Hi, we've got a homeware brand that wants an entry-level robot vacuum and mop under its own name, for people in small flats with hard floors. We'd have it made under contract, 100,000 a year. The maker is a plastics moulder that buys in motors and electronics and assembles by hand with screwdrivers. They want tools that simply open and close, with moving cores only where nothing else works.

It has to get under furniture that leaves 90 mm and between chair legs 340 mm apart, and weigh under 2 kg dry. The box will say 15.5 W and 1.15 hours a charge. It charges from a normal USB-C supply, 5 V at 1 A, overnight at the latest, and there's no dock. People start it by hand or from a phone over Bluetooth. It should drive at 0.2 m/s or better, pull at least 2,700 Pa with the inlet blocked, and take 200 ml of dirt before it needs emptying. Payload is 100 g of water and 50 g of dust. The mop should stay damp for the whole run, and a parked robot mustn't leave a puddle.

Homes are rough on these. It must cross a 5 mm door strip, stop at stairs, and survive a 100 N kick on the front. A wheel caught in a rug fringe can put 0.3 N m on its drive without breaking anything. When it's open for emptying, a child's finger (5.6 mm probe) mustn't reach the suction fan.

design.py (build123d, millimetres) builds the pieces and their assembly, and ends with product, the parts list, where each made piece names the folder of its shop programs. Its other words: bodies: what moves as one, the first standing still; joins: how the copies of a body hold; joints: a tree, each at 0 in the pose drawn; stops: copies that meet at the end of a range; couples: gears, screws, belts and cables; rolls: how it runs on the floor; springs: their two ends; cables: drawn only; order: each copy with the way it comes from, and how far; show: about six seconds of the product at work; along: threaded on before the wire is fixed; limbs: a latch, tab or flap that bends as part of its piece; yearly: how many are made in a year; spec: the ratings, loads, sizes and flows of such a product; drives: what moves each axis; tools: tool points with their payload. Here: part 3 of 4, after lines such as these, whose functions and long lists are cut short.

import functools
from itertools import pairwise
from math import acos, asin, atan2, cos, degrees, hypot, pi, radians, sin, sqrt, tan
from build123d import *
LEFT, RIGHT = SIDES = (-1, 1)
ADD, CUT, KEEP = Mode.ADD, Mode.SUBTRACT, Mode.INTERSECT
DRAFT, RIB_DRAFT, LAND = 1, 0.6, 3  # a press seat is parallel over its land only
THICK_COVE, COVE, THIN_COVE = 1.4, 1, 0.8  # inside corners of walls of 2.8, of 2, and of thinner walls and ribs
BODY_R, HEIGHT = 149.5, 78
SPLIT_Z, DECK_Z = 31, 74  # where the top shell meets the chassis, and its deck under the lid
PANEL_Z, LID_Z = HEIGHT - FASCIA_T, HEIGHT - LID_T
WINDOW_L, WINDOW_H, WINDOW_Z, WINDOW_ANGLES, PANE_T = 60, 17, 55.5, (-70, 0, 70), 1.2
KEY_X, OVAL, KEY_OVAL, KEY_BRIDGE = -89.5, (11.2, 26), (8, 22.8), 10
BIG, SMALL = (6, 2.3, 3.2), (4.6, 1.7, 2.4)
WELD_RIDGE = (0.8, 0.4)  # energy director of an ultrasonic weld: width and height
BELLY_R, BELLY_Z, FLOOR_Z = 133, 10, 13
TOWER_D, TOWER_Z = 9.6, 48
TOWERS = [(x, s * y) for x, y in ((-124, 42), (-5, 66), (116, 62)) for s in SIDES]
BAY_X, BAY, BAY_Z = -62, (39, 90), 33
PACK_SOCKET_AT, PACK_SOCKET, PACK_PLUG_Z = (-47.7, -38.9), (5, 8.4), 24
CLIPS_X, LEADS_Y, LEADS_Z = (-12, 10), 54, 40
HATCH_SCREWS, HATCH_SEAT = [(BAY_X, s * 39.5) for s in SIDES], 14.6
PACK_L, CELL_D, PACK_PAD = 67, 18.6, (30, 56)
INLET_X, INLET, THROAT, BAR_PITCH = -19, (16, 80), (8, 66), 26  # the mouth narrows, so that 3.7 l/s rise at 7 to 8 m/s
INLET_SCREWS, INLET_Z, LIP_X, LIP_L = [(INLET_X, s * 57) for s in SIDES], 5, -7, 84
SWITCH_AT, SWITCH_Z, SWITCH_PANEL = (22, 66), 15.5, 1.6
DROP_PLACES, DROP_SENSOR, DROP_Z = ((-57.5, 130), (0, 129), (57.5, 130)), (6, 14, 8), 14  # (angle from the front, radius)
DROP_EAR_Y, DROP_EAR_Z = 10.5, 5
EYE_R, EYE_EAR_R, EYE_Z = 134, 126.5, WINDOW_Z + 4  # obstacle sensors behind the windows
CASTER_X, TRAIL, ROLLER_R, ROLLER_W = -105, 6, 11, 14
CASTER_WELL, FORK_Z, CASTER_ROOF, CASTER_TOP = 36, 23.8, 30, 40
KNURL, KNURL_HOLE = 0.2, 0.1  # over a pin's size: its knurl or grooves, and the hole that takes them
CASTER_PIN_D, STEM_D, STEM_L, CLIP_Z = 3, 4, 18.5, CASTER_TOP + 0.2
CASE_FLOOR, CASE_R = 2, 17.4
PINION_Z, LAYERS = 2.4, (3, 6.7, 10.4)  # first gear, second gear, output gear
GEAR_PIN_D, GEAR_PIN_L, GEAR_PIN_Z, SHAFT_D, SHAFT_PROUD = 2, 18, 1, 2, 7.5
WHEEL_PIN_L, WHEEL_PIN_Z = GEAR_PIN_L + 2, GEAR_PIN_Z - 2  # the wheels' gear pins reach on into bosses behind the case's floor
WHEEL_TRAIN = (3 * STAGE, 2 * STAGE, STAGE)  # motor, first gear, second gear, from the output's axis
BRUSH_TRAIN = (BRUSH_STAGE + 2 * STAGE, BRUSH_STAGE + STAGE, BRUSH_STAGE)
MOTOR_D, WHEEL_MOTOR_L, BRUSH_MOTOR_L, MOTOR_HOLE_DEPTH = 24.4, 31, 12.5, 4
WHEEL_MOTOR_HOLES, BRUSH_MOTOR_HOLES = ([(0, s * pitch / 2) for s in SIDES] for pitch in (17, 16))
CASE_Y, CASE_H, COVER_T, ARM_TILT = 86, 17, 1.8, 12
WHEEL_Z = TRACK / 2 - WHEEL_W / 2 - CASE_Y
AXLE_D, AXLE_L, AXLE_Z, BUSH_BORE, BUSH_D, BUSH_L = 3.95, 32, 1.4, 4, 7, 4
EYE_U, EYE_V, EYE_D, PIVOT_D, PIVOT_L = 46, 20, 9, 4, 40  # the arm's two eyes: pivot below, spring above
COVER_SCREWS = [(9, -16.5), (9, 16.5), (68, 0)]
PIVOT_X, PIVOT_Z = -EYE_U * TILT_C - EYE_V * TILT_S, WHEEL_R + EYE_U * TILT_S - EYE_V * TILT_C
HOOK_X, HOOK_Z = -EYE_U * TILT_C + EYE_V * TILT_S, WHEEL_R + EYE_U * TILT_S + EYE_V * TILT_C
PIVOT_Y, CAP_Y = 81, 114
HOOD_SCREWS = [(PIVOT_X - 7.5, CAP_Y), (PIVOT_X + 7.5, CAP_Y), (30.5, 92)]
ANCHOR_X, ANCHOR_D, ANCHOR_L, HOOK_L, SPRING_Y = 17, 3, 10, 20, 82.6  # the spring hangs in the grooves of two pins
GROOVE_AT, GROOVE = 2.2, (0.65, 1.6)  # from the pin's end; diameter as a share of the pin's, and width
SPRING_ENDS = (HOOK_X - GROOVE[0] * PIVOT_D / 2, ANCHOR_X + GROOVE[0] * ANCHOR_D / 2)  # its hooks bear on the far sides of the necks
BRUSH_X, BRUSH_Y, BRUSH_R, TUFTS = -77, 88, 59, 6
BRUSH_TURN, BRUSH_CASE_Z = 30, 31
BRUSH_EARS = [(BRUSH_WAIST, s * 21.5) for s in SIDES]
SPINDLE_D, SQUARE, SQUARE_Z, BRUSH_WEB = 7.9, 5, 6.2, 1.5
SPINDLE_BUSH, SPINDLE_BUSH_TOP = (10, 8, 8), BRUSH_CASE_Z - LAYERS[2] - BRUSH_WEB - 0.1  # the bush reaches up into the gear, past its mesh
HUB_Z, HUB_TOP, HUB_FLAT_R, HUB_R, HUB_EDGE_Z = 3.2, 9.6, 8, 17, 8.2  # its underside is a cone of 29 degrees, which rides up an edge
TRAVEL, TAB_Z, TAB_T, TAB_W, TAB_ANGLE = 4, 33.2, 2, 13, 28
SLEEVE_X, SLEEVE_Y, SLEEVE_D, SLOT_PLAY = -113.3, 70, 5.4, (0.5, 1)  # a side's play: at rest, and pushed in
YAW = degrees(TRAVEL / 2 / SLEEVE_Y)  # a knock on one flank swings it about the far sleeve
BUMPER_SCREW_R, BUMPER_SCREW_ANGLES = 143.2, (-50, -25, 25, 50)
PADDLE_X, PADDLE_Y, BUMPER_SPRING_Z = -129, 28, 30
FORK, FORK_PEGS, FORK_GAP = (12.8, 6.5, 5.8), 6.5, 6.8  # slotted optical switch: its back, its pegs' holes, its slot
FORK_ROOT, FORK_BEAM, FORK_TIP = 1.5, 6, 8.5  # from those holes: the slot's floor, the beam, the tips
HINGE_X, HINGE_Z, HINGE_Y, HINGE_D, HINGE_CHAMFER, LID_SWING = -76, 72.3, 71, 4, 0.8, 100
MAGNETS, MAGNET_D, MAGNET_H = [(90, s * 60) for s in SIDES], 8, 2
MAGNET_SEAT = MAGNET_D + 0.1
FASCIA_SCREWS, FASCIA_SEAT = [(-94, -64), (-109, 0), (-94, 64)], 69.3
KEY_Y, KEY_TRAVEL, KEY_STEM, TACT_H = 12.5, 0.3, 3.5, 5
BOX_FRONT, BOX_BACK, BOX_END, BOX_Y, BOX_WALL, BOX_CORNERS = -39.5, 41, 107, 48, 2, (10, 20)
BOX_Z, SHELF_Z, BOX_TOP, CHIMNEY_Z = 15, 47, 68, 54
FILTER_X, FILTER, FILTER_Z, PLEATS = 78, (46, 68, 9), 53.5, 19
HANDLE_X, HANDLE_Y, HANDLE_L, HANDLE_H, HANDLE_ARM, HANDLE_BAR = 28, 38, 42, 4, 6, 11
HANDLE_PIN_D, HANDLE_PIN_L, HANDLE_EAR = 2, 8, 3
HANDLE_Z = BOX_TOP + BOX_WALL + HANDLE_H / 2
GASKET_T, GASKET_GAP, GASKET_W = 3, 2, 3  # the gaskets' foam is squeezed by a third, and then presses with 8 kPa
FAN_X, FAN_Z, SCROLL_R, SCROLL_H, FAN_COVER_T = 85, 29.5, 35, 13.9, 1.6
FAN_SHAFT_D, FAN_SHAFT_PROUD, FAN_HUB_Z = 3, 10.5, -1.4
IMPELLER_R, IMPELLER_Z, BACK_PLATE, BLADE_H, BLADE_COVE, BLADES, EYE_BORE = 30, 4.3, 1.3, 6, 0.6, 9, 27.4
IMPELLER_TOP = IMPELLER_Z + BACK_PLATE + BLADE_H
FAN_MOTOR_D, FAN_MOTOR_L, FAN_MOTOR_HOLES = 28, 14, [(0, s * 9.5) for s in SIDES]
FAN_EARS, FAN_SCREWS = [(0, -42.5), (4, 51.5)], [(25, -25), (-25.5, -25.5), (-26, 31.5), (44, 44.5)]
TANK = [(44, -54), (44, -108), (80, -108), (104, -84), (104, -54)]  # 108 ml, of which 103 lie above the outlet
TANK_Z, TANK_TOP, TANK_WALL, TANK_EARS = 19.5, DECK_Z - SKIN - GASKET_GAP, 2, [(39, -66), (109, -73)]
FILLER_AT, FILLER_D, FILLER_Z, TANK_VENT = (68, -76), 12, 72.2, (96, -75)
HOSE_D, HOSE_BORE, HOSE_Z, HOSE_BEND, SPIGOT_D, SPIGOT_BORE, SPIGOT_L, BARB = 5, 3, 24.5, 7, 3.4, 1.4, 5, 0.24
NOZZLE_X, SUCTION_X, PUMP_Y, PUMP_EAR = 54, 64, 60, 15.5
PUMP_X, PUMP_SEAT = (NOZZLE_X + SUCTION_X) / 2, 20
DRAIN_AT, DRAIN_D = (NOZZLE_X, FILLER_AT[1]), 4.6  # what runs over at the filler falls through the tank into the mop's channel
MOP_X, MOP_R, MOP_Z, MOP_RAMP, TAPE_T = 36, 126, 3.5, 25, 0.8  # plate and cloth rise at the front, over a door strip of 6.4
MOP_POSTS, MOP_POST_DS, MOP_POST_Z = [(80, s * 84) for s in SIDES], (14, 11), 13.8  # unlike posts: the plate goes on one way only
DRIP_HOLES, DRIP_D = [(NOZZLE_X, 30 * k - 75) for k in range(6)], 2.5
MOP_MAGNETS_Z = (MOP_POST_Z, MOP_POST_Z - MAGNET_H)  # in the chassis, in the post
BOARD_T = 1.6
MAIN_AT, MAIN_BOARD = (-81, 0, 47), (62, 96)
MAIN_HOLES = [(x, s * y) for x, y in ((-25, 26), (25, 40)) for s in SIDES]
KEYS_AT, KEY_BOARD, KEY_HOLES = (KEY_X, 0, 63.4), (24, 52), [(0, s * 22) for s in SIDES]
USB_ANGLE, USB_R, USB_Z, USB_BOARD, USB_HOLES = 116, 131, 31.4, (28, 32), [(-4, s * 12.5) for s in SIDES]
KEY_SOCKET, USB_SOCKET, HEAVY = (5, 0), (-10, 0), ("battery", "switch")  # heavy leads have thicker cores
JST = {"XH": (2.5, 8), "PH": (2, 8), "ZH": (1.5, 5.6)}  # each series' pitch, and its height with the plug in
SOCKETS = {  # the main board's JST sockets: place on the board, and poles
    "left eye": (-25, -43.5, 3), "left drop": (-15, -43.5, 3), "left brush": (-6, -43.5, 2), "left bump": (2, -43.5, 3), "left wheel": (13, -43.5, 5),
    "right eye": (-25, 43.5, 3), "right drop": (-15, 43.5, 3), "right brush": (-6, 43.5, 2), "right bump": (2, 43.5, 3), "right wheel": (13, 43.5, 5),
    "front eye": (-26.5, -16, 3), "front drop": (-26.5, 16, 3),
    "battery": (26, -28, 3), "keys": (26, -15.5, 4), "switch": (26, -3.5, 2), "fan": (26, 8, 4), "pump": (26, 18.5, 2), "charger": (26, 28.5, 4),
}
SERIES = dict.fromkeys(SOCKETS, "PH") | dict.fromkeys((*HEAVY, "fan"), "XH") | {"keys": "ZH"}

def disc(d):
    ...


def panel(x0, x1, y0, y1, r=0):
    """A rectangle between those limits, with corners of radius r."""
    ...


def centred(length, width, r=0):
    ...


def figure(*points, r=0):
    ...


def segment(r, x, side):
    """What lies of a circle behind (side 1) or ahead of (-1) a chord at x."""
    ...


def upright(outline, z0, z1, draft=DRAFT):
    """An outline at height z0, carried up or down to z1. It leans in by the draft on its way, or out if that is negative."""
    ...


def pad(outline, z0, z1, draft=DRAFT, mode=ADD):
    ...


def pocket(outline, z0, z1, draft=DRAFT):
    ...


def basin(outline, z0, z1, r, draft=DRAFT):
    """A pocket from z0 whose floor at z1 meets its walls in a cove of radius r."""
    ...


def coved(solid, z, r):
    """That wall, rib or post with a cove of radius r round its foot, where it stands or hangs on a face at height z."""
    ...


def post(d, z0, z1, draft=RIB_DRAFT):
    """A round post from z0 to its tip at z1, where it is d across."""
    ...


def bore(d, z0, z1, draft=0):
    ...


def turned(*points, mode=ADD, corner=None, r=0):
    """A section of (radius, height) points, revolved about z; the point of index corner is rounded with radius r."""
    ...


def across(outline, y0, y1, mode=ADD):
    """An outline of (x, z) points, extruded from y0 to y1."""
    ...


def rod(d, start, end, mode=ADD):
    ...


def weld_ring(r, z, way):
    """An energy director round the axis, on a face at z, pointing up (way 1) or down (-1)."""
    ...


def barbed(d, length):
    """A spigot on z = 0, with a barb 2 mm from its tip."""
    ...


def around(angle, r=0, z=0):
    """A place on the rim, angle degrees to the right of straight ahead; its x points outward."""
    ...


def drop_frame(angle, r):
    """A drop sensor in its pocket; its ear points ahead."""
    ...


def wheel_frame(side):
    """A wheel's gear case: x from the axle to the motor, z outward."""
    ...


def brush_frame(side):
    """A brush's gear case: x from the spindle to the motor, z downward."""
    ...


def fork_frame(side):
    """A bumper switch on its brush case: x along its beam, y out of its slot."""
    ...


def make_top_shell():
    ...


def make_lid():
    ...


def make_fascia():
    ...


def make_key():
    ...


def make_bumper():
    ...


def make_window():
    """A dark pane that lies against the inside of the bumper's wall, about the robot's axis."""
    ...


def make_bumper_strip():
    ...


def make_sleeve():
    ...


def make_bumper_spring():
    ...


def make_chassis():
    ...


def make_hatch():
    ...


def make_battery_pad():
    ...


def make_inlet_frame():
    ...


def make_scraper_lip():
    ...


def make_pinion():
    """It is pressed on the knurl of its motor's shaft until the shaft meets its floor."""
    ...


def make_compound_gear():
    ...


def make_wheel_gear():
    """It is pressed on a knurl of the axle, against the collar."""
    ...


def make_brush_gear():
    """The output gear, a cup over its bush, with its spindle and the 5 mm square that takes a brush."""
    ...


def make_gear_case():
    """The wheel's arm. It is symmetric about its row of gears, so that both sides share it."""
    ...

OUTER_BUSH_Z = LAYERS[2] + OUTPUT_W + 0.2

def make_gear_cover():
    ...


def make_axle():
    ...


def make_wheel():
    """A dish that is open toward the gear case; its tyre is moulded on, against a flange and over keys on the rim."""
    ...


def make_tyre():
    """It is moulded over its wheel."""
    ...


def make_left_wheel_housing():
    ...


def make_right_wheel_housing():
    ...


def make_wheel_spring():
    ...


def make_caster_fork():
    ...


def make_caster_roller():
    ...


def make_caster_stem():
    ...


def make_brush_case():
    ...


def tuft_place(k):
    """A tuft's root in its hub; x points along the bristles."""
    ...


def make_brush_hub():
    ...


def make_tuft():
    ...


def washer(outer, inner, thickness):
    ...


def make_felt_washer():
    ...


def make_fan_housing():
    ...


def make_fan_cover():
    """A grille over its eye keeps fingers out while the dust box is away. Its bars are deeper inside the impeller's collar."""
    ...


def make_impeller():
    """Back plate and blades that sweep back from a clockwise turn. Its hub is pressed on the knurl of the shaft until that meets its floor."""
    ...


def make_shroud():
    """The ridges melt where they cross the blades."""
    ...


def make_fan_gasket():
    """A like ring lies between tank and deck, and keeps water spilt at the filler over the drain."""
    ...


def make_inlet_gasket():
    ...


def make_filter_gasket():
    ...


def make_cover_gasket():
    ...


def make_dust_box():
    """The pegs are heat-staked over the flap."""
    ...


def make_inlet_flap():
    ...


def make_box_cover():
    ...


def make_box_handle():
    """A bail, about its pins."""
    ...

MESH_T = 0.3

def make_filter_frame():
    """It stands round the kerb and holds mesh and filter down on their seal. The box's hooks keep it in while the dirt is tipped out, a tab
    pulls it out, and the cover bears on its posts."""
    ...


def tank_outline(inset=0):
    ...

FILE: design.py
def make_tank():
    foot, wall_y = TANK_Z + TANK_WALL, TANK[0][1]
    with BuildPart() as tank:
        pad(tank_outline(), foot, TANK_TOP)
        basin(tank_outline(TANK_WALL), foot, TANK_TOP - TANK_WALL, COVE)
        with Locations(FILLER_AT):
            add(coved(upright(disc(FILLER_D + 3), FILLER_Z, TANK_TOP, -RIB_DRAFT), TANK_TOP, THIN_COVE))
            bore(FILLER_D, FILLER_Z, TANK_TOP - TANK_WALL, -RIB_DRAFT)
        with Locations(DRAIN_AT):
            add(coved(upright(disc(DRAIN_D + 2 * TANK_WALL), foot, TANK_TOP - 1, -RIB_DRAFT), TANK_TOP - TANK_WALL, COVE))
            bore(DRAIN_D, foot, TANK_TOP, -RIB_DRAFT)
        with Locations(TANK_VENT):
            bore(2, TANK_TOP, TANK_TOP - TANK_WALL)
        add(Pos(SUCTION_X, wall_y - 1, HOSE_Z) * Rot(-90, 0, 0) * barbed(SPIGOT_D, SPIGOT_L + 1))
        rod(SPIGOT_BORE, (SUCTION_X, wall_y - 3, HOSE_Z), (SUCTION_X, wall_y + SPIGOT_L, HOSE_Z), CUT)
    return tank.part


def make_tank_base():
    top = TANK_Z + TANK_WALL
    with BuildPart() as base:
        pad(tank_outline(), TANK_Z, top)
        pad(tank_outline(TANK_WALL + 0.1), top, top + 1.2, 2)  # it locates the weld
        pocket(tank_outline(TANK_WALL + 1.3), top + 1.2, top)
        with Locations(*TANK_EARS):
            pad(centred(12, 8, 1.5), TANK_Z, top)
            bore(BIG[2], TANK_Z, top)
        with Locations(DRAIN_AT):
            post(DRAIN_D + 2.4, TANK_Z, TANK_Z - 2)
            bore(DRAIN_D, TANK_Z - 2, top, -RIB_DRAFT)
    return base.part


def tank_base_blank():
    """The base as moulded: ridges under the tank's wall and its drain pipe melt in the weld, and fill the grooves beside them."""
    top, (width, height) = TANK_Z + TANK_WALL, WELD_RIDGE
    with BuildPart() as blank:
        add(make_tank_base())
        for way, inset, mode in ((1, 0.2, ADD), (-1, 0.3 + width, CUT)):
            with BuildPart(mode=mode):
                pad(tank_outline(inset), top, top + way * height, 37)
                pocket(tank_outline(inset + width), top, top + way * height, -37)
            with Locations(DRAIN_AT):
                add(weld_ring(DRAIN_D / 2 + inset + width / 2, top, way), mode=mode)
    return blank.part


def make_filler_plug():
    r, bead = FILLER_D / 2, 0.5  # the bead squeezes the wall by a fifth
    with BuildPart() as plug:
        turned((0, 2), (8.5, 2), (9, 1.5), (9, 0), (r, 0), (r, -1.6), (r + bead, -2.4), (r + bead, -3.4), (r - 0.5, -5),
               (r - 1.6, -5), (r - 1.8, 0), (0, 0))
        pad(panel(7, 14, -3.5, 3.5, 1.5), 1.2, 2)  # pull tab
    return plug.part


def mop_section(drop, ahead=0):
    """All that lies above the plate's underside and its ramp, both moved out by drop; the ramp begins so far ahead of the plate's edge."""
    ramp = radians(MOP_RAMP)
    way, out = Vector(cos(ramp), -sin(ramp)), Vector(-sin(ramp), -cos(ramp))
    start = Vector(MOP_X, BELLY_Z) - way * ahead + out * drop
    knee, end = start + way * (start.Y - MOP_Z + drop) / sin(ramp), MOP_R + 5
    return figure(*[tuple(p)[:2] for p in (start - out * 20, start, knee)], (end, MOP_Z - drop), (end, (start - out * 20).Y))


def mop_skin(wall=0):
    """The plate's outer body; with a wall, the room inside it."""
    with BuildPart() as skin:
        pad(segment(MOP_R - wall, MOP_X + 2, 1), BELLY_Z, MOP_Z, 3)
        across(mop_section(-wall, 10), -BODY_R, BODY_R, KEEP)
    return skin.part


def make_mop_plate():
    top = MOP_Z + 2.2
    with BuildPart() as plate:
        add(mop_skin())
        add(mop_skin(2.2), mode=CUT)
        with Locations((NOZZLE_X, 0)):  # channel that spreads the water
            pad(centred(8, 165, 3.5), top - 0.5, BELLY_Z)
            pocket(centred(5, 162, 2), BELLY_Z, top)
        with Locations(*DRIP_HOLES):  # its spouts touch the cloth, which draws it empty
            post(DRIP_D + 2, MOP_Z, MOP_Z - TAPE_T)
            bore(DRIP_D, MOP_Z - TAPE_T, top, -DRAFT)
        with GridLocations(0, 50, 1, 3):
            pad(panel(NOZZLE_X + 3, 112, -0.75, 0.75), top, BELLY_Z)
        for place, d in zip(MOP_POSTS, MOP_POST_DS):
            with Locations(place):
                post(d, top, MOP_POST_Z, DRAFT)
                bore(MAGNET_SEAT, MOP_POST_Z, MOP_MAGNETS_Z[1])
                bore(d - 3.4, MOP_Z, MOP_MAGNETS_Z[1] - 1.5, DRAFT)
        with GridLocations(0, 50, 1, 2):  # finger notches, which also let the tray run dry
            pocket(panel(MOP_R - 14, MOP_R, -12, 12), BELLY_Z, top + 1, 5)
    return plate.part


def hose(path):
    with BuildPart() as tube:
        with BuildSketch(Plane(path @ 0, z_dir=path % 0)):
            Circle(HOSE_D / 2)
            Circle(HOSE_BORE / 2, mode=CUT)
        sweep(path=path)
    return tube.part


def make_suction_hose():
    return hose(Wire(Edge.make_line((SUCTION_X, TANK[0][1] + 0.3, HOSE_Z), (SUCTION_X, PUMP_Y - 0.3, HOSE_Z))))


def make_delivery_hose():
    with BuildLine() as path:
        FilletPolyline((NOZZLE_X, PUMP_Y - 0.3, HOSE_Z), (NOZZLE_X, 0, HOSE_Z), (NOZZLE_X, 0, FLOOR_Z + 0.3), radius=HOSE_BEND)
    return hose(path.wire())


# ---------------------------------------------------------------- circuit boards, bare


def board(size, holes, hole_d):
    with BuildPart() as laminate:
        pad(centred(*size, 2), 0, BOARD_T, 0)
        with Locations(*holes):
            bore(hole_d, 0, BOARD_T)
    return laminate.part


def make_main_board():
    return board(MAIN_BOARD, MAIN_HOLES, 3.2)


def make_key_board():
    return board(KEY_BOARD, KEY_HOLES, 2.4)


def make_charger_board():
    return board(USB_BOARD, USB_HOLES, 2.4)


# ---------------------------------------------------------------- bought parts, by their outsides


def screw(d, length, head_d, head_h, point):
    """A pan head with a cross recess; the shank points down from the face that bears."""
    with BuildPart() as fastener:
        turned((0, head_h), (0.33 * head_d, head_h), (head_d / 2, 0.55 * head_h), (head_d / 2, 0), (d / 2, 0), (d / 2, point - length),
               (max(0.1 * d, d / 2 - point), -length), (0, -length))
        with PolarLocations(0, 2, angular_range=180):
            pocket(centred(0.5 * head_d, 0.13 * head_d), head_h, 0.45 * head_h, 0)
    return fastener.part


def dowel(d, length, knurl=None, neck=False):
    """A pin; a knurl or grooves raise it between two heights, and a neck near its top takes a spring's hook."""
    with BuildPart() as pin:
        turned((0, 0), (0.4 * d, 0), (d / 2, 0.1 * d), (d / 2, length - 0.1 * d), (0.4 * d, length), (0, length))
        if knurl:
            pad(disc(d + KNURL), *knurl, 0)
        if neck:
            add(Pos(0, 0, length - GROOVE_AT - GROOVE[1] / 2) * washer(2 * d, GROOVE[0] * d, GROOVE[1]), mode=CUT)
    return pin.part


def make_e_clip():
    with BuildPart() as clip:
        add(washer(7, 3.2, 0.6))
        pocket(figure((0, -1.35), (4, -1.7), (4, 1.7), (0, 1.35)), 0, 0.6, 0)
    return clip.part


def make_magnet():
    with BuildPart() as magnet:
        pad(disc(MAGNET_D), 0, MAGNET_H, 0)
        chamfer(magnet.edges().filter_by(GeomType.CIRCLE), 0.15)
    return magnet.part


def motor(d, length, spigot_d, holes, thread, cap=0, shaft_d=SHAFT_D):
    """A can below z = 0 with its spigot and tapped holes; a cap at its far end covers an encoder. Without one, an anvil reaches the shaft."""
    with BuildPart() as can:
        pad(disc(d), 0, -length, 0)
        chamfer(can.edges().filter_by(GeomType.CIRCLE), 0.6)
        pad(disc(spigot_d), 0, 1.7, 0)
        if cap:
            pad(disc(d - 2), -length, -length - cap, 0)
        bore(shaft_d + 0.06, 2, 1.5 - length if cap else -length)
        bore(d - 8.4, 3.1 - length, -4.6)
        with Locations(*holes):
            bore(thread, 0, -MOTOR_HOLE_DEPTH)
    return can.part


def shaft(d, motor_length, proud, shaft_d=SHAFT_D):
    """A motor's armature on its shaft."""
    with BuildPart() as rotor:
        pad(disc(shaft_d), 1.6 - motor_length, proud, 0)
        pad(disc(d - 9), 3.2 - motor_length, -4.7, 0)
    return rotor.part


def make_pack():
    with BuildPart() as pack:
        with BuildSketch(Plane.XZ):
            SlotOverall(2 * CELL_D, CELL_D)
        extrude(amount=PACK_L / 2, both=True)
    return pack.part


def make_master_switch():
    """KCD1 rocker; the panel's face is z = 0."""
    with BuildPart() as switch:
        pad(centred(21, 15), 0, 2, 0)
        pad(centred(19, 12.7), 0, -11, 0)
        for s in SIDES:  # sprung barbs
            across(figure((s * 9, -SWITCH_PANEL - 0.05), (s * 10.1, -SWITCH_PANEL - 0.05), (s * 9.5, -9), (s * 9, -9)), -2, 2)
        across(figure((-8.3, 2), (8.3, 2), (8.3, 5.1), (0, 3.1), (-8.3, 2.1)), -5, 5)
        with GridLocations(7, 0, 2, 1):
            pad(centred(0.8, 4.8), -11, -17.1, 0)
    return switch.part


def make_drop_sensor():
    with BuildPart() as sensor:
        pad(centred(*DROP_SENSOR[:2]), 0, DROP_SENSOR[2], 0)
        with GridLocations(0, 6, 1, 2):
            post(3, 0, -1.5, 10)
        pad(panel(-2.6, 2.6, 0, DROP_EAR_Y + 2.6, 1), DROP_EAR_Z, DROP_EAR_Z + 1.6, 0)
        with Locations((0, DROP_EAR_Y)):
            bore(SMALL[2], DROP_EAR_Z, DROP_EAR_Z + 1.6)
    return sensor.part


def make_obstacle_sensor():
    """About its screw; it looks along x."""
    ahead = EYE_R - EYE_EAR_R
    with BuildPart() as sensor:
        pad(panel(ahead - 3.5, ahead + 3, -8, 8, 1), 0, -8, 0)
        pad(panel(-3, ahead, -3.5, 3.5, 1), 0, -1.6, 0)
        bore(SMALL[2], 0, -1.6)
        for s in SIDES:
            rod(4, (ahead, s * 4, -4), (ahead + 4.2, s * 4, -4))
    return sensor.part


def make_bump_switch():
    """A slotted optical switch that lies on its side."""
    length, back, height = (size / 2 for size in FORK)
    with BuildPart() as switch:
        pad(panel(-length, length, -back, FORK_TIP), -height, height, 0)
        pocket(panel(-FORK_GAP / 2, FORK_GAP / 2, FORK_ROOT, FORK_TIP), -height, height, 0)
        with GridLocations(FORK_PEGS, 0, 2, 1):
            bore(2, -height, height)
        with GridLocations(2.5, 0, 3, 1):
            pad(panel(-0.4, 0.4, -back - 3, -back), -0.5, 0.5, 0)
    return switch.part


def make_tact_switch():
    with BuildPart() as switch:
        pad(centred(6, 6), 0, 3.5, 0)
        bore(3.6, 3.5, 2.5 - KEY_TRAVEL)
    return switch.part


def make_tact_plunger():
    with BuildPart() as plunger:
        pad(disc(3.5), 2.5, TACT_H, 0)
    return plunger.part


def plug(poles, series="PH"):
    """A JST socket with its keyed plug in it; the poles lie along x."""
    pitch, height = JST[series]
    length, width = pitch * (poles + 1) - 0.1, 2.25 * pitch
    with BuildPart() as pair:
        pad(centred(length, width), 0, height - 2, 0)
        pad(centred(length - 0.4, width - 1.2), height - 2, height, 0)
        pad(panel(-0.5, 0.5, -width / 2, 0), height - 2, height - 0.5, 0)
    return pair.part


def make_pack_socket():
    """It snaps into the bay's roof from below, so that the pack is unplugged at the hatch. The roof's underside is z = 0."""
    x, y = (size / 2 for size in PACK_SOCKET)
    with BuildPart() as body:
        pad(centred(*PACK_SOCKET), 0, 8, 0)
        pad(centred(2 * x + 1.4, 2 * y + 1.2, 1), 0, -1, 0)
        for s in SIDES:  # sprung barbs
            across(figure((s * x, 2.1), (s * (x + 0.6), 2.1), (s * x, 7)), -1.5, 1.5)
        pocket(centred(2 * x - 1.6, 2 * y - 1.6), -1, 4, 0)
    return body.part


def make_pack_plug():
    with BuildPart() as body:
        pad(centred(PACK_SOCKET[0] - 1.56, PACK_SOCKET[1] - 1.56), -1, 4, 0)
        pad(centred(*PACK_SOCKET), -1, PACK_PLUG_Z - BAY_Z, 0)
    return body.part


def make_cable_clip():
    """Its adhesive foot is y = 0; the leads slip in under its sprung lip."""
    with BuildPart() as clip:
        section = figure((0, -6), (1, -6), (1, -5), (7, -5), (7, 5.4), (1.6, 5.4), (1.6, 4.6), (6.2, 4.6), (6.2, -4.2), (1, -4.2), (1, 6), (0, 6))
        extrude(Plane.YZ * section, amount=5, both=True)
    return clip.part


def make_vent_patch():
    with BuildPart() as patch:
        pad(disc(8), 0, 0.3, 0)
    return patch.part


def make_grommet():
    with BuildPart() as grommet:
        turned((2.5, -2), (5.5, -2), (5.5, 0), (3.75, 0), (3.75, 2), (5.5, 2), (5.5, 4), (2.5, 4))
    return grommet.part


def make_filter():
    length, width, height = FILTER
    with BuildPart() as cartridge:
        pad(centred(length - 0.4, width - 0.4, 3), 0, height, 0)
        for face, count, way in ((height, PLEATS, -1), (0, PLEATS - 1, 1)):
            with GridLocations(2.2, 0, count, 1):
                across(figure((-0.75, face), (0.75, face), (0, face + way * (height - 1))), 2 - width / 2, width / 2 - 2, CUT)
    return cartridge.part


def make_mesh():
    with BuildPart() as mesh:
        pad(centred(FILTER[0] - 0.4, FILTER[1] - 0.4, 3), 0, MESH_T, 0)
    return mesh.part


def make_pump():
    """About the middle between its two spigots, at the height of the hoses; its rollers pinch the tube between them."""
    gap, ears = (SUCTION_X - NOZZLE_X) / 2, PUMP_SEAT - HOSE_Z
    with BuildPart() as pump:
        pad(panel(-11, 11, 0, 18, 2), -9, 11, 0)
        pad(panel(-PUMP_EAR - 4, PUMP_EAR + 4, 5, 13, 2), ears, ears + 2, 0)
        rod(15.5, (0, 18, 1), (0, 38, 1))
        for s in SIDES:
            add(Pos(s * gap, 0) * Rot(90, 0, 0) * barbed(SPIGOT_D, SPIGOT_L))
            rod(SPIGOT_BORE + 0.4, (s * gap, 9, 0), (s * gap, -SPIGOT_L, 0), CUT)
            with Locations((s * PUMP_EAR, 9)):
                bore(BIG[2], ears, ears + 2)
    return pump.part


def make_hook_tape():
    """It runs up the ramp, and so holds the cloth's leading edge."""
    with BuildPart() as tape:
        pad(segment(MOP_R - 3, 0, 1), 0, BELLY_Z, 0)
        across(mop_section(TAPE_T, -2.4), -BODY_R, BODY_R, KEEP)
        across(mop_section(0, 10), -BODY_R, BODY_R, CUT)
        with Locations(*DRIP_HOLES):
            bore(DRIP_D + 2.5, 0, BELLY_Z)
    return tape.part


def make_cloth():
    with BuildPart() as cloth:
        pad(segment(MOP_R + 1, 0, 1), -1, BELLY_Z, 0)
        across(mop_section(MOP_Z), -BODY_R, BODY_R, KEEP)
        across(mop_section(TAPE_T, 10), -BODY_R, BODY_R, CUT)
    return cloth.part


# ---------------------------------------------------------------- assembly

FLIP, ALONG_X = Rot(180, 0, 0), Rot(0, 90, 0)
FAN = Pos(FAN_X, 0, FAN_Z)
USB = around(USB_ANGLE, USB_R, USB_Z)


def along_y(side):
    return Rot(-90 * side, 0, 0)


def socket(name):
    """The place of a socket on the main board."""
    x, y, _ = SOCKETS[name]
    return Pos(*MAIN_AT) * Pos(x, y, BOARD_T) * Rot(0, 0, 0 if name.startswith(("left", "right")) else 90)


def sockets(poles):
    """The places of the main board's PH sockets with so many poles."""
    return [socket(name) for name, (_, _, count) in SOCKETS.items() if count == poles and SERIES[name] == "PH"]


if __name__ == "__main__":
    big_screw, small_screw = screw(2.9, 9.5, 5.5, 2.4, 2.3), screw(2.2, 6.5, 4.2, 1.8, 1.8)
    long_screw, m3_screw, m2_screw = screw(2.9, 13, 5.5, 2.4, 2.3), screw(3, 5, 5.6, 2.4, 0.35), screw(2, 4, 4, 1.6, 0.25)
    deep_screw = screw(2.2, 9.5, 4.2, 1.8, 1.8)
    key, window, sleeve, bumper_spring, magnet = make_key(), make_window(), make_sleeve(), make_bumper_spring(), make_magnet()
    pinion, compound_gear, wheel_gear, brush_gear = make_pinion(), make_compound_gear(), make_wheel_gear(), make_brush_gear()
    gear_case, gear_cover, axle = make_gear_case(), make_gear_cover(), make_axle()
    wheel, tyre, wheel_spring = make_wheel(), make_tyre(), make_wheel_spring()
    gear_pin, pivot_pin, bush = dowel(GEAR_PIN_D, GEAR_PIN_L), dowel(PIVOT_D, PIVOT_L, (7, 20)), washer(BUSH_D, BUSH_BORE, BUSH_L)
    hook_pin, anchor_pin = dowel(PIVOT_D, HOOK_L, (1, HOOK_L / 2), neck=True), dowel(ANCHOR_D, ANCHOR_L, (0.5, ANCHOR_L / 2), neck=True)
    handle_pin, cable_clip = dowel(HANDLE_PIN_D, HANDLE_PIN_L, (0.5, HANDLE_PIN_L / 2)), make_cable_clip()
    wheel_motor, wheel_rotor = motor(MOTOR_D, WHEEL_MOTOR_L, 6.4, WHEEL_MOTOR_HOLES, 3, cap=3), shaft(MOTOR_D, WHEEL_MOTOR_L, SHAFT_PROUD)
    brush_motor, brush_rotor = motor(MOTOR_D, BRUSH_MOTOR_L, 6.4, BRUSH_MOTOR_HOLES, 2), shaft(MOTOR_D, BRUSH_MOTOR_L, SHAFT_PROUD)
    brush_case, brush_hub, tuft, felt_washer = make_brush_case(), make_brush_hub(), make_tuft(), make_felt_washer()
    drop_sensor, obstacle_sensor, bump_switch = make_drop_sensor(), make_obstacle_sensor(), make_bump_switch()
    tact_switch, tact_plunger, grommet, m3_washer = make_tact_switch(), make_tact_plunger(), make_grommet(), washer(7, 3.2, 0.5)
    spindle_bush, wheel_gear_pin = washer(*SPINDLE_BUSH), dowel(GEAR_PIN_D, WHEEL_PIN_L)
    (ph2, ph3, ph4, ph5), zh4 = (plug(poles) for poles in (2, 3, 4, 5)), plug(4, "ZH")
    wheels, brushes = [wheel_frame(s) for s in SIDES], [brush_frame(s) for s in SIDES]
    hubs = [Pos(BRUSH_X, s * BRUSH_Y) for s in SIDES]
    trains = [(frame, WHEEL_TRAIN) for frame in wheels] + [(frame, BRUSH_TRAIN) for frame in brushes]
    usb_socket, key_socket = [place * Rot(0, 0, 90) for place in (USB * Pos(*USB_SOCKET, BOARD_T), Pos(*KEYS_AT) * Pos(*KEY_SOCKET) * FLIP)]
    tacts = [Pos(*KEYS_AT) * Pos(0, s * KEY_Y, BOARD_T) for s in SIDES]

    assembly = Compound(children=[
        Location() * make_chassis(),  # Chassis-1
        Location() * make_top_shell(),  # Top shell-1
        *[Pos(x, y, TOWER_Z - 2) * FLIP * big_screw for x, y in TOWERS],  # Shell screw
        Location() * make_lid(),  # Lid-1
        *[Pos(x, y, z) * magnet for z in (DECK_Z - MAGNET_H, LID_Z) for x, y in MAGNETS],  # Magnet
        Location() * make_fascia(),  # Fascia-1
        *[Pos(x, y, FASCIA_SEAT - 1.8) * FLIP * small_screw for x, y in FASCIA_SCREWS],  # Fascia screw
        *[Pos(KEY_X, 0) * Rot(0, 0, 90 - 90 * s) * key for s in SIDES],  # Key

        Location() * make_bumper(),  # Bumper-1
        *[around(angle) * window for angle in WINDOW_ANGLES],  # Window
        Location() * make_bumper_strip(),  # Bumper strip-1
        *[around(angle, BUMPER_SCREW_R, TAB_Z) * FLIP * deep_screw for angle in BUMPER_SCREW_ANGLES],  # Bumper screw

        *[Pos(SLEEVE_X, s * SLEEVE_Y, TAB_Z - 0.1) * sleeve for s in SIDES],  # Sleeve
        *[Pos(SLEEVE_X, s * SLEEVE_Y, TAB_Z + TAB_T + 1.6) * long_screw for s in SIDES],  # Sleeve screw
        *[Pos(PADDLE_X, s * PADDLE_Y, BUMPER_SPRING_Z) * ALONG_X * bumper_spring for s in SIDES],  # Bumper spring
        *[fork_frame(s) * bump_switch for s in SIDES],  # Bump switch

        *[frame * gear_case for frame in wheels],  # Gear case
        *[frame * gear_cover for frame in wheels],  # Gear cover
        *[frame * Pos(u, v, CASE_H + COVER_T) * deep_screw for frame in wheels for u, v in COVER_SCREWS],  # Cover screw
        *[frame * Pos(WHEEL_TRAIN[0], 0) * wheel_motor for frame in wheels],  # Wheel motor
        *[frame * Pos(WHEEL_TRAIN[0], 0) * wheel_rotor for frame in wheels],  # Wheel rotor
        *[frame * Pos(WHEEL_TRAIN[0], v, CASE_FLOOR) * m3_screw for frame in wheels for _, v in WHEEL_MOTOR_HOLES],  # Wheel motor screw
        *[frame * Pos(train[0], 0, PINION_Z) * pinion for frame, train in trains],  # Pinion
        *[frame * Pos(u, 0, z) * compound_gear for frame, train in trains for u, z in zip(train[1:], LAYERS)],  # Compound gear
        *[frame * Pos(u, 0, GEAR_PIN_Z) * gear_pin for frame in brushes for u in BRUSH_TRAIN[1:]],  # Gear pin
        *[frame * Pos(u, 0, WHEEL_PIN_Z) * wheel_gear_pin for frame in wheels for u in WHEEL_TRAIN[1:]],  # Long gear pin
        *[frame * Pos(0, 0, LAYERS[2]) * wheel_gear for frame in wheels],  # Wheel gear
        *[frame * Pos(0, 0, AXLE_Z) * axle for frame in wheels],  # Axle
        *[frame * Pos(0, 0, z) * bush for frame in wheels for z in (CASE_FLOOR, OUTER_BUSH_Z)],  # Bush
        *[frame * Pos(0, 0, WHEEL_Z) * wheel for frame in wheels],  # Wheel
        *[frame * Pos(0, 0, WHEEL_Z) * tyre for frame in wheels],  # Tyre
        *[Pos(PIVOT_X, s * PIVOT_Y, PIVOT_Z) * along_y(s) * pivot_pin for s in SIDES],  # Pivot pin
        Location() * make_left_wheel_housing(),  # Left wheel housing-1
        Location() * make_right_wheel_housing(),  # Right wheel housing-1
        *[Pos(x, s * y, PIVOT_Z + 2) * big_screw for s in SIDES for x, y in HOOD_SCREWS],  # Housing screw
        *[Pos(SPRING_ENDS[0], s * SPRING_Y, HOOK_Z) * ALONG_X * wheel_spring for s in SIDES],  # Wheel spring
        *[Pos(HOOK_X, s * (SPRING_Y - GROOVE_AT + HOOK_L), HOOK_Z) * along_y(-s) * hook_pin for s in SIDES],  # Hook pin
        *[Pos(ANCHOR_X, s * SPRING_Y, HOOK_Z + GROOVE_AT - ANCHOR_L) * anchor_pin for s in SIDES],  # Anchor pin

        Pos(CASTER_X, 0) * make_caster_fork(),  # Caster fork-1
        Pos(CASTER_X, 0, FORK_Z) * make_caster_stem(),  # Caster stem-1
        Pos(CASTER_X, 0, CLIP_Z) * make_e_clip(),  # Caster clip-1
        Pos(CASTER_X + TRAIL, 0, ROLLER_R) * along_y(RIGHT) * make_caster_roller(),  # Caster roller-1
        Pos(CASTER_X + TRAIL, -10, ROLLER_R) * along_y(RIGHT) * dowel(CASTER_PIN_D, 20, (17.5, 19.5)),  # Caster pin-1

        *[frame * brush_case for frame in brushes],  # Brush case
        *[frame * Pos(u, v) * FLIP * big_screw for frame in brushes for u, v in BRUSH_EARS],  # Brush case screw
        *[frame * Pos(BRUSH_TRAIN[0], 0) * brush_motor for frame in brushes],  # Brush motor
        *[frame * Pos(BRUSH_TRAIN[0], 0) * brush_rotor for frame in brushes],  # Brush rotor
        *[frame * Pos(BRUSH_TRAIN[0], v, CASE_FLOOR) * m2_screw for frame in brushes for _, v in BRUSH_MOTOR_HOLES],  # Brush motor screw
        *[frame * Pos(0, 0, LAYERS[2]) * brush_gear for frame in brushes],  # Brush gear
        *[hub * Rot(0, 0, -s * BRUSH_TURN) * Rot(0, 0, 90) * brush_hub for s, hub in zip(SIDES, hubs)],  # Brush hub
        *[hub * Pos(0, 0, SPINDLE_BUSH_TOP) * FLIP * spindle_bush for hub in hubs],  # Spindle bush
        *[hub * tuft_place(k) * tuft for hub in hubs for k in range(TUFTS)],  # Tuft
        *[hub * Pos(0, 0, HUB_TOP - 0.9) * felt_washer for hub in hubs],  # Felt washer
        *[hub * Pos(0, 0, SQUARE_Z - 1.2) * FLIP * small_screw for hub in hubs],  # Brush screw

        FAN * make_fan_housing(),  # Fan housing-1
        FAN * Pos(0, 0, SCROLL_H) * make_fan_cover(),  # Fan cover-1
        *[FAN * Pos(x, y, SCROLL_H + FAN_COVER_T) * deep_screw for x, y in FAN_SCREWS],  # Fan cover screw
        FAN * motor(FAN_MOTOR_D, FAN_MOTOR_L, 8, FAN_MOTOR_HOLES, 2, shaft_d=FAN_SHAFT_D),  # Fan motor-1
        FAN * shaft(FAN_MOTOR_D, FAN_MOTOR_L, FAN_SHAFT_PROUD, FAN_SHAFT_D),  # Fan rotor-1
        *[FAN * Pos(x, y, CASE_FLOOR) * m2_screw for x, y in FAN_MOTOR_HOLES],  # Fan motor screw
        FAN * Pos(0, 0, IMPELLER_Z) * make_impeller(),  # Impeller-1
        FAN * Pos(0, 0, IMPELLER_TOP) * make_shroud(),  # Shroud-1
        FAN * Pos(0, 0, SCROLL_H + FAN_COVER_T) * make_fan_gasket(),  # Fan gasket-1
        *[FAN * Pos(x, y) * grommet for x, y in FAN_EARS],  # Grommet
        *[FAN * Pos(x, y, 3.7) * m3_washer for x, y in FAN_EARS],  # Fan washer
        *[FAN * Pos(x, y, 4.2) * long_screw for x, y in FAN_EARS],  # Fan screw

        Pos(INLET_X, 0) * make_inlet_frame(),  # Inlet frame-1
        Pos(LIP_X, 0) * make_scraper_lip(),  # Scraper lip-1
        *[Pos(x, y, BELLY_Z - 2) * FLIP * big_screw for x, y in INLET_SCREWS],  # Inlet screw
        Pos(INLET_X, 0, FLOOR_Z) * make_inlet_gasket(),  # Inlet gasket-1
        Location() * make_dust_box(),  # Dust box-1
        Pos(0, 0, CHIMNEY_Z) * make_inlet_flap(),  # Inlet flap-1
        Pos(FILTER_X, 0, FILTER_Z - GASKET_GAP) * make_filter_gasket(),  # Filter gasket-1
        Pos(FILTER_X, 0, FILTER_Z) * make_filter(),  # Filter-1
        Pos(FILTER_X, 0, FILTER_Z + FILTER[2]) * make_mesh(),  # Filter mesh-1
        Pos(FILTER_X, 0) * make_filter_frame(),  # Filter frame-1
        Location() * make_box_cover(),  # Box cover-1
        Pos(0, 0, BOX_TOP - GASKET_T) * make_cover_gasket(),  # Cover gasket-1
        Pos(HANDLE_X, 0, HANDLE_Z) * make_box_handle(),  # Box handle-1
        *[Pos(HANDLE_X, s * (HANDLE_Y + 0.3 + HANDLE_EAR - HANDLE_PIN_L), HANDLE_Z) * along_y(s) * handle_pin for s in SIDES],  # Handle pin

        Location() * make_tank(),  # Tank-1
        Location() * make_tank_base(),  # Tank base-1
        *[Pos(x, y, TANK_Z + TANK_WALL) * big_screw for x, y in TANK_EARS],  # Tank screw
        Pos(*FILLER_AT, FILLER_Z) * make_filler_plug(),  # Filler plug-1
        Pos(*FILLER_AT, TANK_TOP) * make_fan_gasket(),  # Filler gasket-1
        Pos(*TANK_VENT, TANK_TOP) * make_vent_patch(),  # Vent patch-1
        Pos(PUMP_X, PUMP_Y, HOSE_Z) * make_pump(),  # Pump-1
        *[Pos(PUMP_X + s * PUMP_EAR, PUMP_Y + 9, PUMP_SEAT + 2) * big_screw for s in SIDES],  # Pump screw
        Location() * make_suction_hose(),  # Suction hose-1
        Location() * make_delivery_hose(),  # Delivery hose-1
        Location() * make_mop_plate(),  # Mop plate-1
        *[Pos(x, y, z) * magnet for z in MOP_MAGNETS_Z for x, y in MOP_POSTS],  # Mop magnet
        Location() * make_hook_tape(),  # Hook tape-1
        Location() * make_cloth(),  # Mop cloth-1

        Pos(BAY_X, 0, BELLY_Z + 2 + CELL_D / 2) * make_pack(),  # Battery pack-1
        Pos(*PACK_SOCKET_AT, BAY_Z) * make_pack_socket(),  # Battery socket-1
        Pos(*PACK_SOCKET_AT, BAY_Z) * make_pack_plug(),  # Battery plug-1
        Pos(BAY_X, 0, BAY_Z - GASKET_T) * make_battery_pad(),  # Battery pad-1
        Pos(BAY_X, 0) * make_hatch(),  # Hatch-1
        *[Pos(x, y, HATCH_SEAT - 1.8) * FLIP * big_screw for x, y in HATCH_SCREWS],  # Hatch screw
        Pos(*SWITCH_AT, SWITCH_Z) * FLIP * make_master_switch(),  # Master switch-1
        *[drop_frame(*place) * drop_sensor for place in DROP_PLACES],  # Drop sensor
        *[drop_frame(*place) * Pos(0, DROP_EAR_Y, DROP_EAR_Z + 1.6) * small_screw for place in DROP_PLACES],  # Drop screw
        *[Pos(x, BOX_Y + 2.7, FLOOR_Z - 0.5) * Rot(RIB_DRAFT, 0, 0) * Pos(0, 0, LEADS_Z - FLOOR_Z + 0.5) * cable_clip for x in CLIPS_X],  # Cable clip
        *[around(angle, EYE_EAR_R, EYE_Z) * obstacle_sensor for angle in WINDOW_ANGLES],  # Obstacle sensor
        *[around(angle, EYE_EAR_R, EYE_Z - 1.6) * FLIP * small_screw for angle in WINDOW_ANGLES],  # Sensor screw
        Pos(*MAIN_AT) * make_main_board(),  # Main board-1
        *[Pos(*MAIN_AT) * Pos(x, y, BOARD_T) * big_screw for x, y in MAIN_HOLES],  # Main board screw
        *[place * ph2 for place in sockets(2)],  # Plug PH2
        *[place * ph3 for place in sockets(3)],  # Plug PH3
        *[place * ph4 for place in (*sockets(4), usb_socket)],  # Plug PH4
        *[place * ph5 for place in sockets(5)],  # Plug PH5
        socket("switch") * plug(2, "XH"),  # Plug XH2-1
        socket("battery") * plug(3, "XH"),  # Plug XH3-1
        socket("fan") * plug(4, "XH"),  # Plug XH4-1
        *[place * zh4 for place in (socket("keys"), key_socket)],  # Plug ZH4
        Pos(*KEYS_AT) * make_key_board(),  # Key board-1
        *[Pos(*KEYS_AT) * Pos(x, y) * FLIP * small_screw for x, y in KEY_HOLES],  # Key board screw
        *[place * tact_switch for place in tacts],  # Key switch
        *[place * tact_plunger for place in tacts],  # Key plunger
        USB * make_charger_board(),  # Charger board-1
        *[USB * Pos(x, y, BOARD_T) * deep_screw for x, y in USB_HOLES],  # Charger screw
    ])


# ---------------------------------------------------------------- product

UP, DOWN, BACK, AHEAD = [0, 0, 1], [0, 0, -1], [1, 0, 0], [-1, 0, 0]
BLACK, GOLD, WHITE, CLEAR = "#2b2b2d plastic", "#c9a66b paint", "white plastic", "clear"
STEEL = {"material": "stainless steel 303", "finish": "stainless steel"}
NAMES = {LEFT: "left", RIGHT: "right"}


def made(name, material, finish, **more):
    return {name: {"folder": name.lower().replace(" ", "_"), "material": material, "finish": finish, **more}}


def bought(names, what, **more):
    return {name: {"bought": what, **more} for name in names.split(", ")}


def tapped(d, pitch, holes):
    return [{"male": False, "d": d, "pitch": pitch, "from": [x, y, 0], "to": [x, y, -MOTOR_HOLE_DEPTH]} for x, y in holes]


def copies(name, count, first=1):
    return [f"{name}-{first + k}" for k in range(count)]


def of(side, name, count=1, skip=0):
    """The copies of a piece on one side, where each side has count of them."""
    return copies(name, count, 1 + skip + count * (side == RIGHT))


def one(side, name, skip=0):
    return of(side, name, 1, skip)[0]


def spot(place, *point):
    return list((place * Pos(*point)).position)


def put(names, way, travel=40):
    return {"put": [names] if isinstance(names, str) else names, "from": way, "travel": travel}


def group(name, first, *steps):
    return {"group": name, "steps": [{"put": [first]}, *steps]}


def hinge(name, on, at, axis, **more):
    return {"name": name, "type": "hinge", "on": on, "moves": name, "at": at, "axis": axis, **more}


def ribbon(colour, poles, d, beside, pitches, *way):
    """One core for each pole, lying side by side. A point of its way is (x, y, z, heading), with its body before them if that moves."""
    stations = []
    for *body, x, y, z, toward in way:
        level = Vector(0, 0, 1).cross(Vector(toward).normalized())
        if level.length > 0.45:
            beside = level.normalized() * (1 if level.dot(beside) >= 0 else -1)
        stations.append((body[0] if body else "frame", Vector(x, y, z), beside, list(toward)))
    gaps = [pitches[0], *[d] * (len(way) - 2), pitches[1]]
    return [{"d": d, "finish": f"{(colour, 'black', 'white', 'yellow', 'grey')[k]} plastic",
             "through": [[body, list(at + side * gap * (k - (poles - 1) / 2)), toward] for (body, at, side, toward), gap in zip(stations, gaps)]}
            for k in range(poles)]


def lead(name, colour, *way, end_pitch=None):
    """A ribbon from its plug on the main board."""
    d, (pitch, height) = 1.5 if name in HEAVY else 1.1, JST[SERIES[name]]
    return ribbon(colour, SOCKETS[name][2], d, socket(name).x_axis.direction, (pitch, end_pitch or d), (*spot(socket(name), 0, 0, height), UP), *way)


def rearward(level):
    """The way of one of the four leads that pass over the right wheel's motor and through the clips on the dust box's well."""
    z = 1.6 * level
    return [(-54, 45, 59.8 + z, (0.1, 1, -0.1)), (-43, LEADS_Y + 0.6, 57.8 + z, (1, 0, -0.3)), (CLIPS_X[0] - 6, LEADS_Y, LEADS_Z - 2.6 + z, BACK),
            (CLIPS_X[1] + 6, LEADS_Y, LEADS_Z - 2.6 + z, BACK)]


WHEEL_MOTOR = "brushed DC motor RF-370 7.4 V 4500 rpm, 1.2 A stalled, knurled shaft, with Hall encoder and plug"
BRUSH_MOTOR = "brushed DC motor RF-300 7.4 V 6000 rpm 0.15 A, knurled shaft"
# The fan runs at 14000 to 17000 rpm on its 9 W while air flows, and at 22000 against a shut inlet: 0.55 x 1.2 x (69 m/s) ** 2 = 3100 Pa
# At 3.7 l/s the path loses 560 Pa (floor and chimney 80, flap 45, mesh and 0.02 m2 of E11 pleats 175, shelf 55, grille 50, exhaust 155): 2.1 W of air
FAN_MOTOR = "brushless fan motor 28 mm 7.4 V 9 W 22000 rpm, knurled shaft, with built-in driver that sleeps without a speed signal"
TACT_SWITCH = "tact switch 6 x 6 x 5, 1.6 N"
MOP_PAD = "microfibre mop pad with self-adhesive hook tape"

pieces = {
    **made("Chassis", "ABS", BLACK), **made("Top shell", "ABS", BLACK), **made("Lid", "ABS", BLACK), **made("Fascia", "ABS", BLACK),
    **made("Key", "ABS", GOLD),
    **made("Bumper", "ABS", BLACK), **made("Bumper strip", "ABS", GOLD), **made("Window", "PC", "#050508 plastic"),
    **made("Sleeve", "acetal (POM)", WHITE),
    **made("Bumper spring", "stainless steel 304", "stainless steel"), **made("Wheel spring", "stainless steel 304", "stainless steel"),
    **made("Gear case", "ABS", BLACK), **made("Gear cover", "ABS", BLACK), **made("Pinion", "acetal (POM)", WHITE),
    **made("Compound gear", "acetal (POM)", WHITE),
    **made("Wheel gear", "acetal (POM)", WHITE), **made("Brush gear", "acetal (POM)", WHITE), **made("Axle", "cold-heading steel C10C", "nickel"),
    **made("Wheel", "ABS", "grey plastic"), **made("Tyre", "TPE", "dark grey rubber"),
    **made("Left wheel housing", "ABS", BLACK), **made("Right wheel housing", "ABS", BLACK),
    **made("Caster fork", "acetal (POM)", BLACK), **made("Caster roller", "PA6", "grey plastic"),
    **made("Caster stem", "cold-heading steel C10C", "nickel"),
    **made("Brush case", "ABS", BLACK), **made("Brush hub", "PP", BLACK), **made("Felt washer", "felt", "grey felt"),
    **made("Fan housing", "ABS", BLACK), **made("Fan cover", "ABS", BLACK), **made("Impeller", "ABS", WHITE),
    **made("Shroud", "ABS", WHITE, set=True), **made("Fan gasket", "foam", "black foam"),
    **made("Filler gasket", "foam", "black foam", folder="fan_gasket"),
    **made("Inlet frame", "ABS", BLACK), **made("Scraper lip", "rubber EPDM", "dark grey rubber"), **made("Inlet gasket", "foam", "black foam"),
    **made("Dust box", "ABS", CLEAR, set=True), **made("Box cover", "ABS", CLEAR), **made("Box handle", "acetal (POM)", "grey plastic"),
    **made("Inlet flap", "silicone", "grey rubber"),
    **made("Filter frame", "ABS", "orange plastic"), **made("Filter gasket", "foam", "black foam"), **made("Cover gasket", "foam", "black foam"),
    **made("Tank", "ABS", CLEAR), **made("Tank base", "ABS", CLEAR, set=True), **made("Filler plug", "silicone", "blue rubber"),
    **made("Mop plate", "ABS", BLACK),
    **made("Hatch", "ABS", BLACK), **made("Battery pad", "foam", "black foam"),
    **made("Main board", "FR4", "green"), **made("Key board", "FR4", "green"), **made("Charger board", "FR4", "green"),
    **bought("Shell screw, Housing screw, Brush case screw, Inlet screw, Tank screw, Pump screw, Hatch screw, Main board screw",
             "TAPPING 2.9x9.5"),
    **bought("Fascia screw, Brush screw, Sensor screw, Drop screw, Key board screw", "TAPPING 2.2x6.5"),
    **bought("Bumper screw, Cover screw, Fan cover screw, Charger screw", "TAPPING 2.2x9.5"), **bought("Sleeve screw, Fan screw", "TAPPING 2.9x13"),
    # The motors' screws are bought with a nylon locking patch, which these names leave out
    **bought("Wheel motor screw", "ISO7045 M3x5"), **bought("Brush motor screw, Fan motor screw", "ISO7045 M2x4"),
    **bought("Gear pin", "ISO2338 2x18"), **bought("Long gear pin", "ISO2338 2x20"),
    **bought("Pivot pin", "knurled dowel pin 4 x 40", **STEEL), **bought("Caster pin", "knurled dowel pin 3 x 20", **STEEL),
    **bought("Handle pin", "knurled dowel pin 2 x 8", **STEEL),
    **bought("Hook pin", "grooved pin with neck DIN 1469 4 x 20", **STEEL), **bought("Anchor pin", "grooved pin with neck DIN 1469 3 x 10", **STEEL),
    **bought("Caster clip", "DIN6799 3.2"), **bought("Fan washer", "ISO7089 M3"), **bought("Magnet, Mop magnet", "MAGNET 8x2"),
    **bought("Bush", "sintered bronze bush 4 x 7 x 4, oiled", material="bronze", finish="bronze"),
    **bought("Spindle bush", "sintered bronze bush 8 x 10 x 8, oiled", material="bronze", finish="bronze"),
    **bought("Wheel motor", WHEEL_MOTOR, finish="zinc steel", grams=38, threads=tapped(3, 0.5, WHEEL_MOTOR_HOLES)),
    **bought("Wheel rotor", WHEEL_MOTOR, finish="steel", grams=14),
    **bought("Brush motor", BRUSH_MOTOR, finish="zinc steel", grams=16, threads=tapped(2, 0.4, BRUSH_MOTOR_HOLES)),
    **bought("Brush rotor", BRUSH_MOTOR, finish="steel", grams=6),
    **bought("Fan motor", FAN_MOTOR, finish="zinc steel", grams=32, threads=tapped(2, 0.4, FAN_MOTOR_HOLES)),
    **bought("Fan rotor", FAN_MOTOR, finish="steel", grams=12),
    **bought("Pump", "peristaltic micro pump 7.4 V 0.1 A, 3 ml/min", finish=WHITE, grams=26),
    **bought("Suction hose, Delivery hose", "silicone hose 3 x 5", material="silicone", finish="white rubber", tube=HOSE_D),
    **bought("Grommet", "rubber grommet 5 x 7.5 x 11", material="rubber", finish="black rubber"),
    **bought("Tuft", "tuft of nylon bristles 54 mm", material="PA6", finish="dark grey plastic", flexible=True),
    **bought("Filter", "pleated filter E11 46 x 68 x 9", material="felt", finish="white felt", grams=6),
    **bought("Filter mesh", "nylon filter mesh 46 x 68", material="fabric", finish="grey fabric", grams=0.4),
    **bought("Vent patch", "self-adhesive vent patch 8 mm, a watertight membrane on polyester", material="PET", finish=WHITE),
    **bought("Cable clip", "self-adhesive cable clip 10 x 12", material="PA6", finish=WHITE),
    **bought("Battery socket", "3-pole wire-to-wire socket, 3 A, snap-in", material="PA6", finish="black plastic"),
    **bought("Battery plug", "3-pole wire-to-wire plug, 3 A, keyed", material="PA6", finish=WHITE),
    **bought("Hook tape", MOP_PAD, material="fabric", finish="black fabric", grams=4),
    **bought("Mop cloth", MOP_PAD, material="fabric", finish="#8fa3b5 fabric", grams=12),
    **bought("Battery pack", "Li-ion battery pack 2 x 18650, 7.4 V 3000 mAh, with protection board and thermistor", finish="blue plastic", grams=105),
    **bought("Master switch", "snap-in rocker switch KCD1 21 x 15, 6 A", finish="black plastic", grams=4),
    **bought("Drop sensor", "infrared reflective drop sensor 3.3 V 10 mA", finish="black plastic", grams=1.5),
    **bought("Obstacle sensor", "infrared obstacle sensor 3.3 V 10 mA", finish="black plastic", grams=2),
    **bought("Bump switch", "slotted optical switch 12.8 x 11.8 x 5.8, gap 6.8, 3.3 V 10 mA", finish="black plastic", grams=0.8),
    **bought("Key switch", TACT_SWITCH, finish="stainless steel", grams=0.25),
    **bought("Key plunger", TACT_SWITCH, finish="black plastic", grams=0.05),
}
PLUGS = {"PH2": 3, "PH3": 8, "PH4": 2, "PH5": 2, "XH2": 1, "XH3": 1, "XH4": 1, "ZH4": 2}
for kind in PLUGS:
    pieces |= bought(f"Plug {kind}", f"JST {kind[:2]} {kind[2]}-pole socket with keyed plug", material="PA6", finish=WHITE)
main_plugs = [name for kind, count in PLUGS.items() for name in copies(f"Plug {kind}", count) if name not in ("Plug PH4-2", "Plug ZH4-2")]

bodies = {
    "frame": ["Chassis-1"],
    "bumper": ["Bumper-1", "Bumper strip-1", *copies("Window", 3), *copies("Bumper screw", 4)],
    "lid": ["Lid-1", "Magnet-3", "Magnet-4"],
    "caster swivel": ["Caster fork-1", "Caster stem-1", "Caster clip-1", "Caster pin-1"],
    "caster roller": ["Caster roller-1"],
    "fan": ["Fan rotor-1", "Impeller-1", "Shroud-1"],
    "dust box": ["Dust box-1", "Inlet flap-1", "Filter gasket-1", "Filter-1", "Filter mesh-1", "Filter frame-1", "Box cover-1", "Cover gasket-1"],
    "box handle": ["Box handle-1", *copies("Handle pin", 2)],
}
joints = [
    # The bumper slides straight back, or swings about either sleeve: half of its travel, and its yaw
    {"name": "bumper", "type": "turn-slide", "on": "frame", "moves": "bumper", "at": [SLEEVE_X, 0, TAB_Z], "axis": BACK, "about": UP,
     "range": {"slide": [0, TRAVEL], "turn": [-YAW, YAW]}, "after": {"bumper.slide": TRAVEL / 2}},
    # Magnets keep the lid shut; open, it leans on its stop past its centre
    hinge("lid", "frame", [HINGE_X, 0, HINGE_Z], [0, -1, 0], range=[0, LID_SWING], holds_by="hand"),
    hinge("caster swivel", "frame", [CASTER_X, 0, CASTER_ROOF], UP),
    hinge("caster roller", "caster swivel", [CASTER_X + TRAIL, 0, ROLLER_R], [0, -1, 0]),
    hinge("fan", "frame", [FAN_X, 0, FAN_Z], DOWN),
    {"name": "dust box", "type": "slide", "on": "frame", "moves": "dust box", "at": [0, 0, BOX_Z], "axis": UP, "range": [0, 66], "comes_out": True,
     "holds_by": "hand", "after": {"lid": LID_SWING}},
    hinge("box handle", "dust box", [HANDLE_X, 0, HANDLE_Z], [0, 1, 0], range=[0, 180], after={"lid": LID_SWING}),
]
stops = [
    *[{"joint": "bumper.slide", "at": at, "between": ["Bumper strip-1", "Sleeve-1"]} for at in (0, TRAVEL)],
    {"joint": "bumper.slide", "at": TRAVEL, "between": ["Bumper strip-1", "Chassis-1"]},
    {"joint": "lid", "at": 0, "between": ["Lid-1", "Box cover-1"]}, {"joint": "lid", "at": LID_SWING, "between": ["Lid-1", "Top shell-1"]},
    {"joint": "dust box", "at": 0, "between": ["Dust box-1", "Chassis-1"]},
    *[{"joint": "box handle", "at": at, "between": ["Box handle-1", "Box cover-1"]} for at in (0, 180)],
]
joins = [
    *[[name, "Bumper-1", "glue"] for name in copies("Window", 3)],
    *[[name, "Top shell-1", "glue"] for name in copies("Magnet", 2)], *[[name, "Lid-1", "glue"] for name in copies("Magnet", 2, 3)],
    *[[name, "Chassis-1", "glue"] for name in copies("Mop magnet", 2)], *[[name, "Mop plate-1", "glue"] for name in copies("Mop magnet", 2, 3)],
    *[[upper, lower, "magnet"] for upper, lower in zip(copies("Mop magnet", 2), copies("Mop magnet", 2, 3))],
    ["Caster stem-1", "Caster fork-1", "press"], ["Caster pin-1", "Caster fork-1", "press"],  # both on knurls
    ["Impeller-1", "Fan rotor-1", "press"],  # on its knurl, with an anvil under the shaft
    ["Shroud-1", "Impeller-1", "weld"], ["Tank-1", "Tank base-1", "weld"],  # ultrasonic welds
    ["Fan gasket-1", "Fan cover-1", "glue"], ["Inlet gasket-1", "Chassis-1", "glue"], ["Battery pad-1", "Chassis-1", "glue"],
    ["Filler gasket-1", "Tank-1", "glue"], ["Vent patch-1", "Tank-1", "glue"],
    ["Filter gasket-1", "Dust box-1", "glue"], ["Cover gasket-1", "Box cover-1", "glue"],
    ["Hook tape-1", "Mop plate-1", "glue"], *[[name, "Chassis-1", "glue"] for name in copies("Cable clip", 2)],
    ["Box cover-1", "Dust box-1", "snap"], ["Filter frame-1", "Dust box-1", "snap"], ["Dust box-1", "Inlet flap-1", "stake"],
    *[[name, "Box handle-1", "press"] for name in copies("Handle pin", 2)],
    ["Filler plug-1", "Tank-1", "press"], ["Battery plug-1", "Battery socket-1", "press"],  # both are pushed in and pulled out by hand
    # The hoses are stretched over their spigots
    ["Suction hose-1", "Tank-1", "press"], ["Suction hose-1", "Pump-1", "press"],
    ["Delivery hose-1", "Pump-1", "press"], ["Delivery hose-1", "Chassis-1", "press"],
    ["Master switch-1", "Chassis-1", "snap"], ["Battery socket-1", "Chassis-1", "snap"],
    *[[name, "Chassis-1", "press"] for name in copies("Spindle bush", 2)],  # each lies between its shoulder and the brush's gear
    *[[name, "Main board-1", "solder"] for name in main_plugs], ["Plug PH4-2", "Charger board-1", "solder"],
    *[[name, "Key board-1", "solder"] for name in ("Plug ZH4-2", *copies("Key switch", 2))],
]
drives = [{"joint": "fan", "by": ["Fan motor-1", "Fan rotor-1"], "rated": 0.004, "peak": 0.008, "speed": 22000 * 6}]
couples, springs, wheel_steps, brush_steps = [], [], [], []
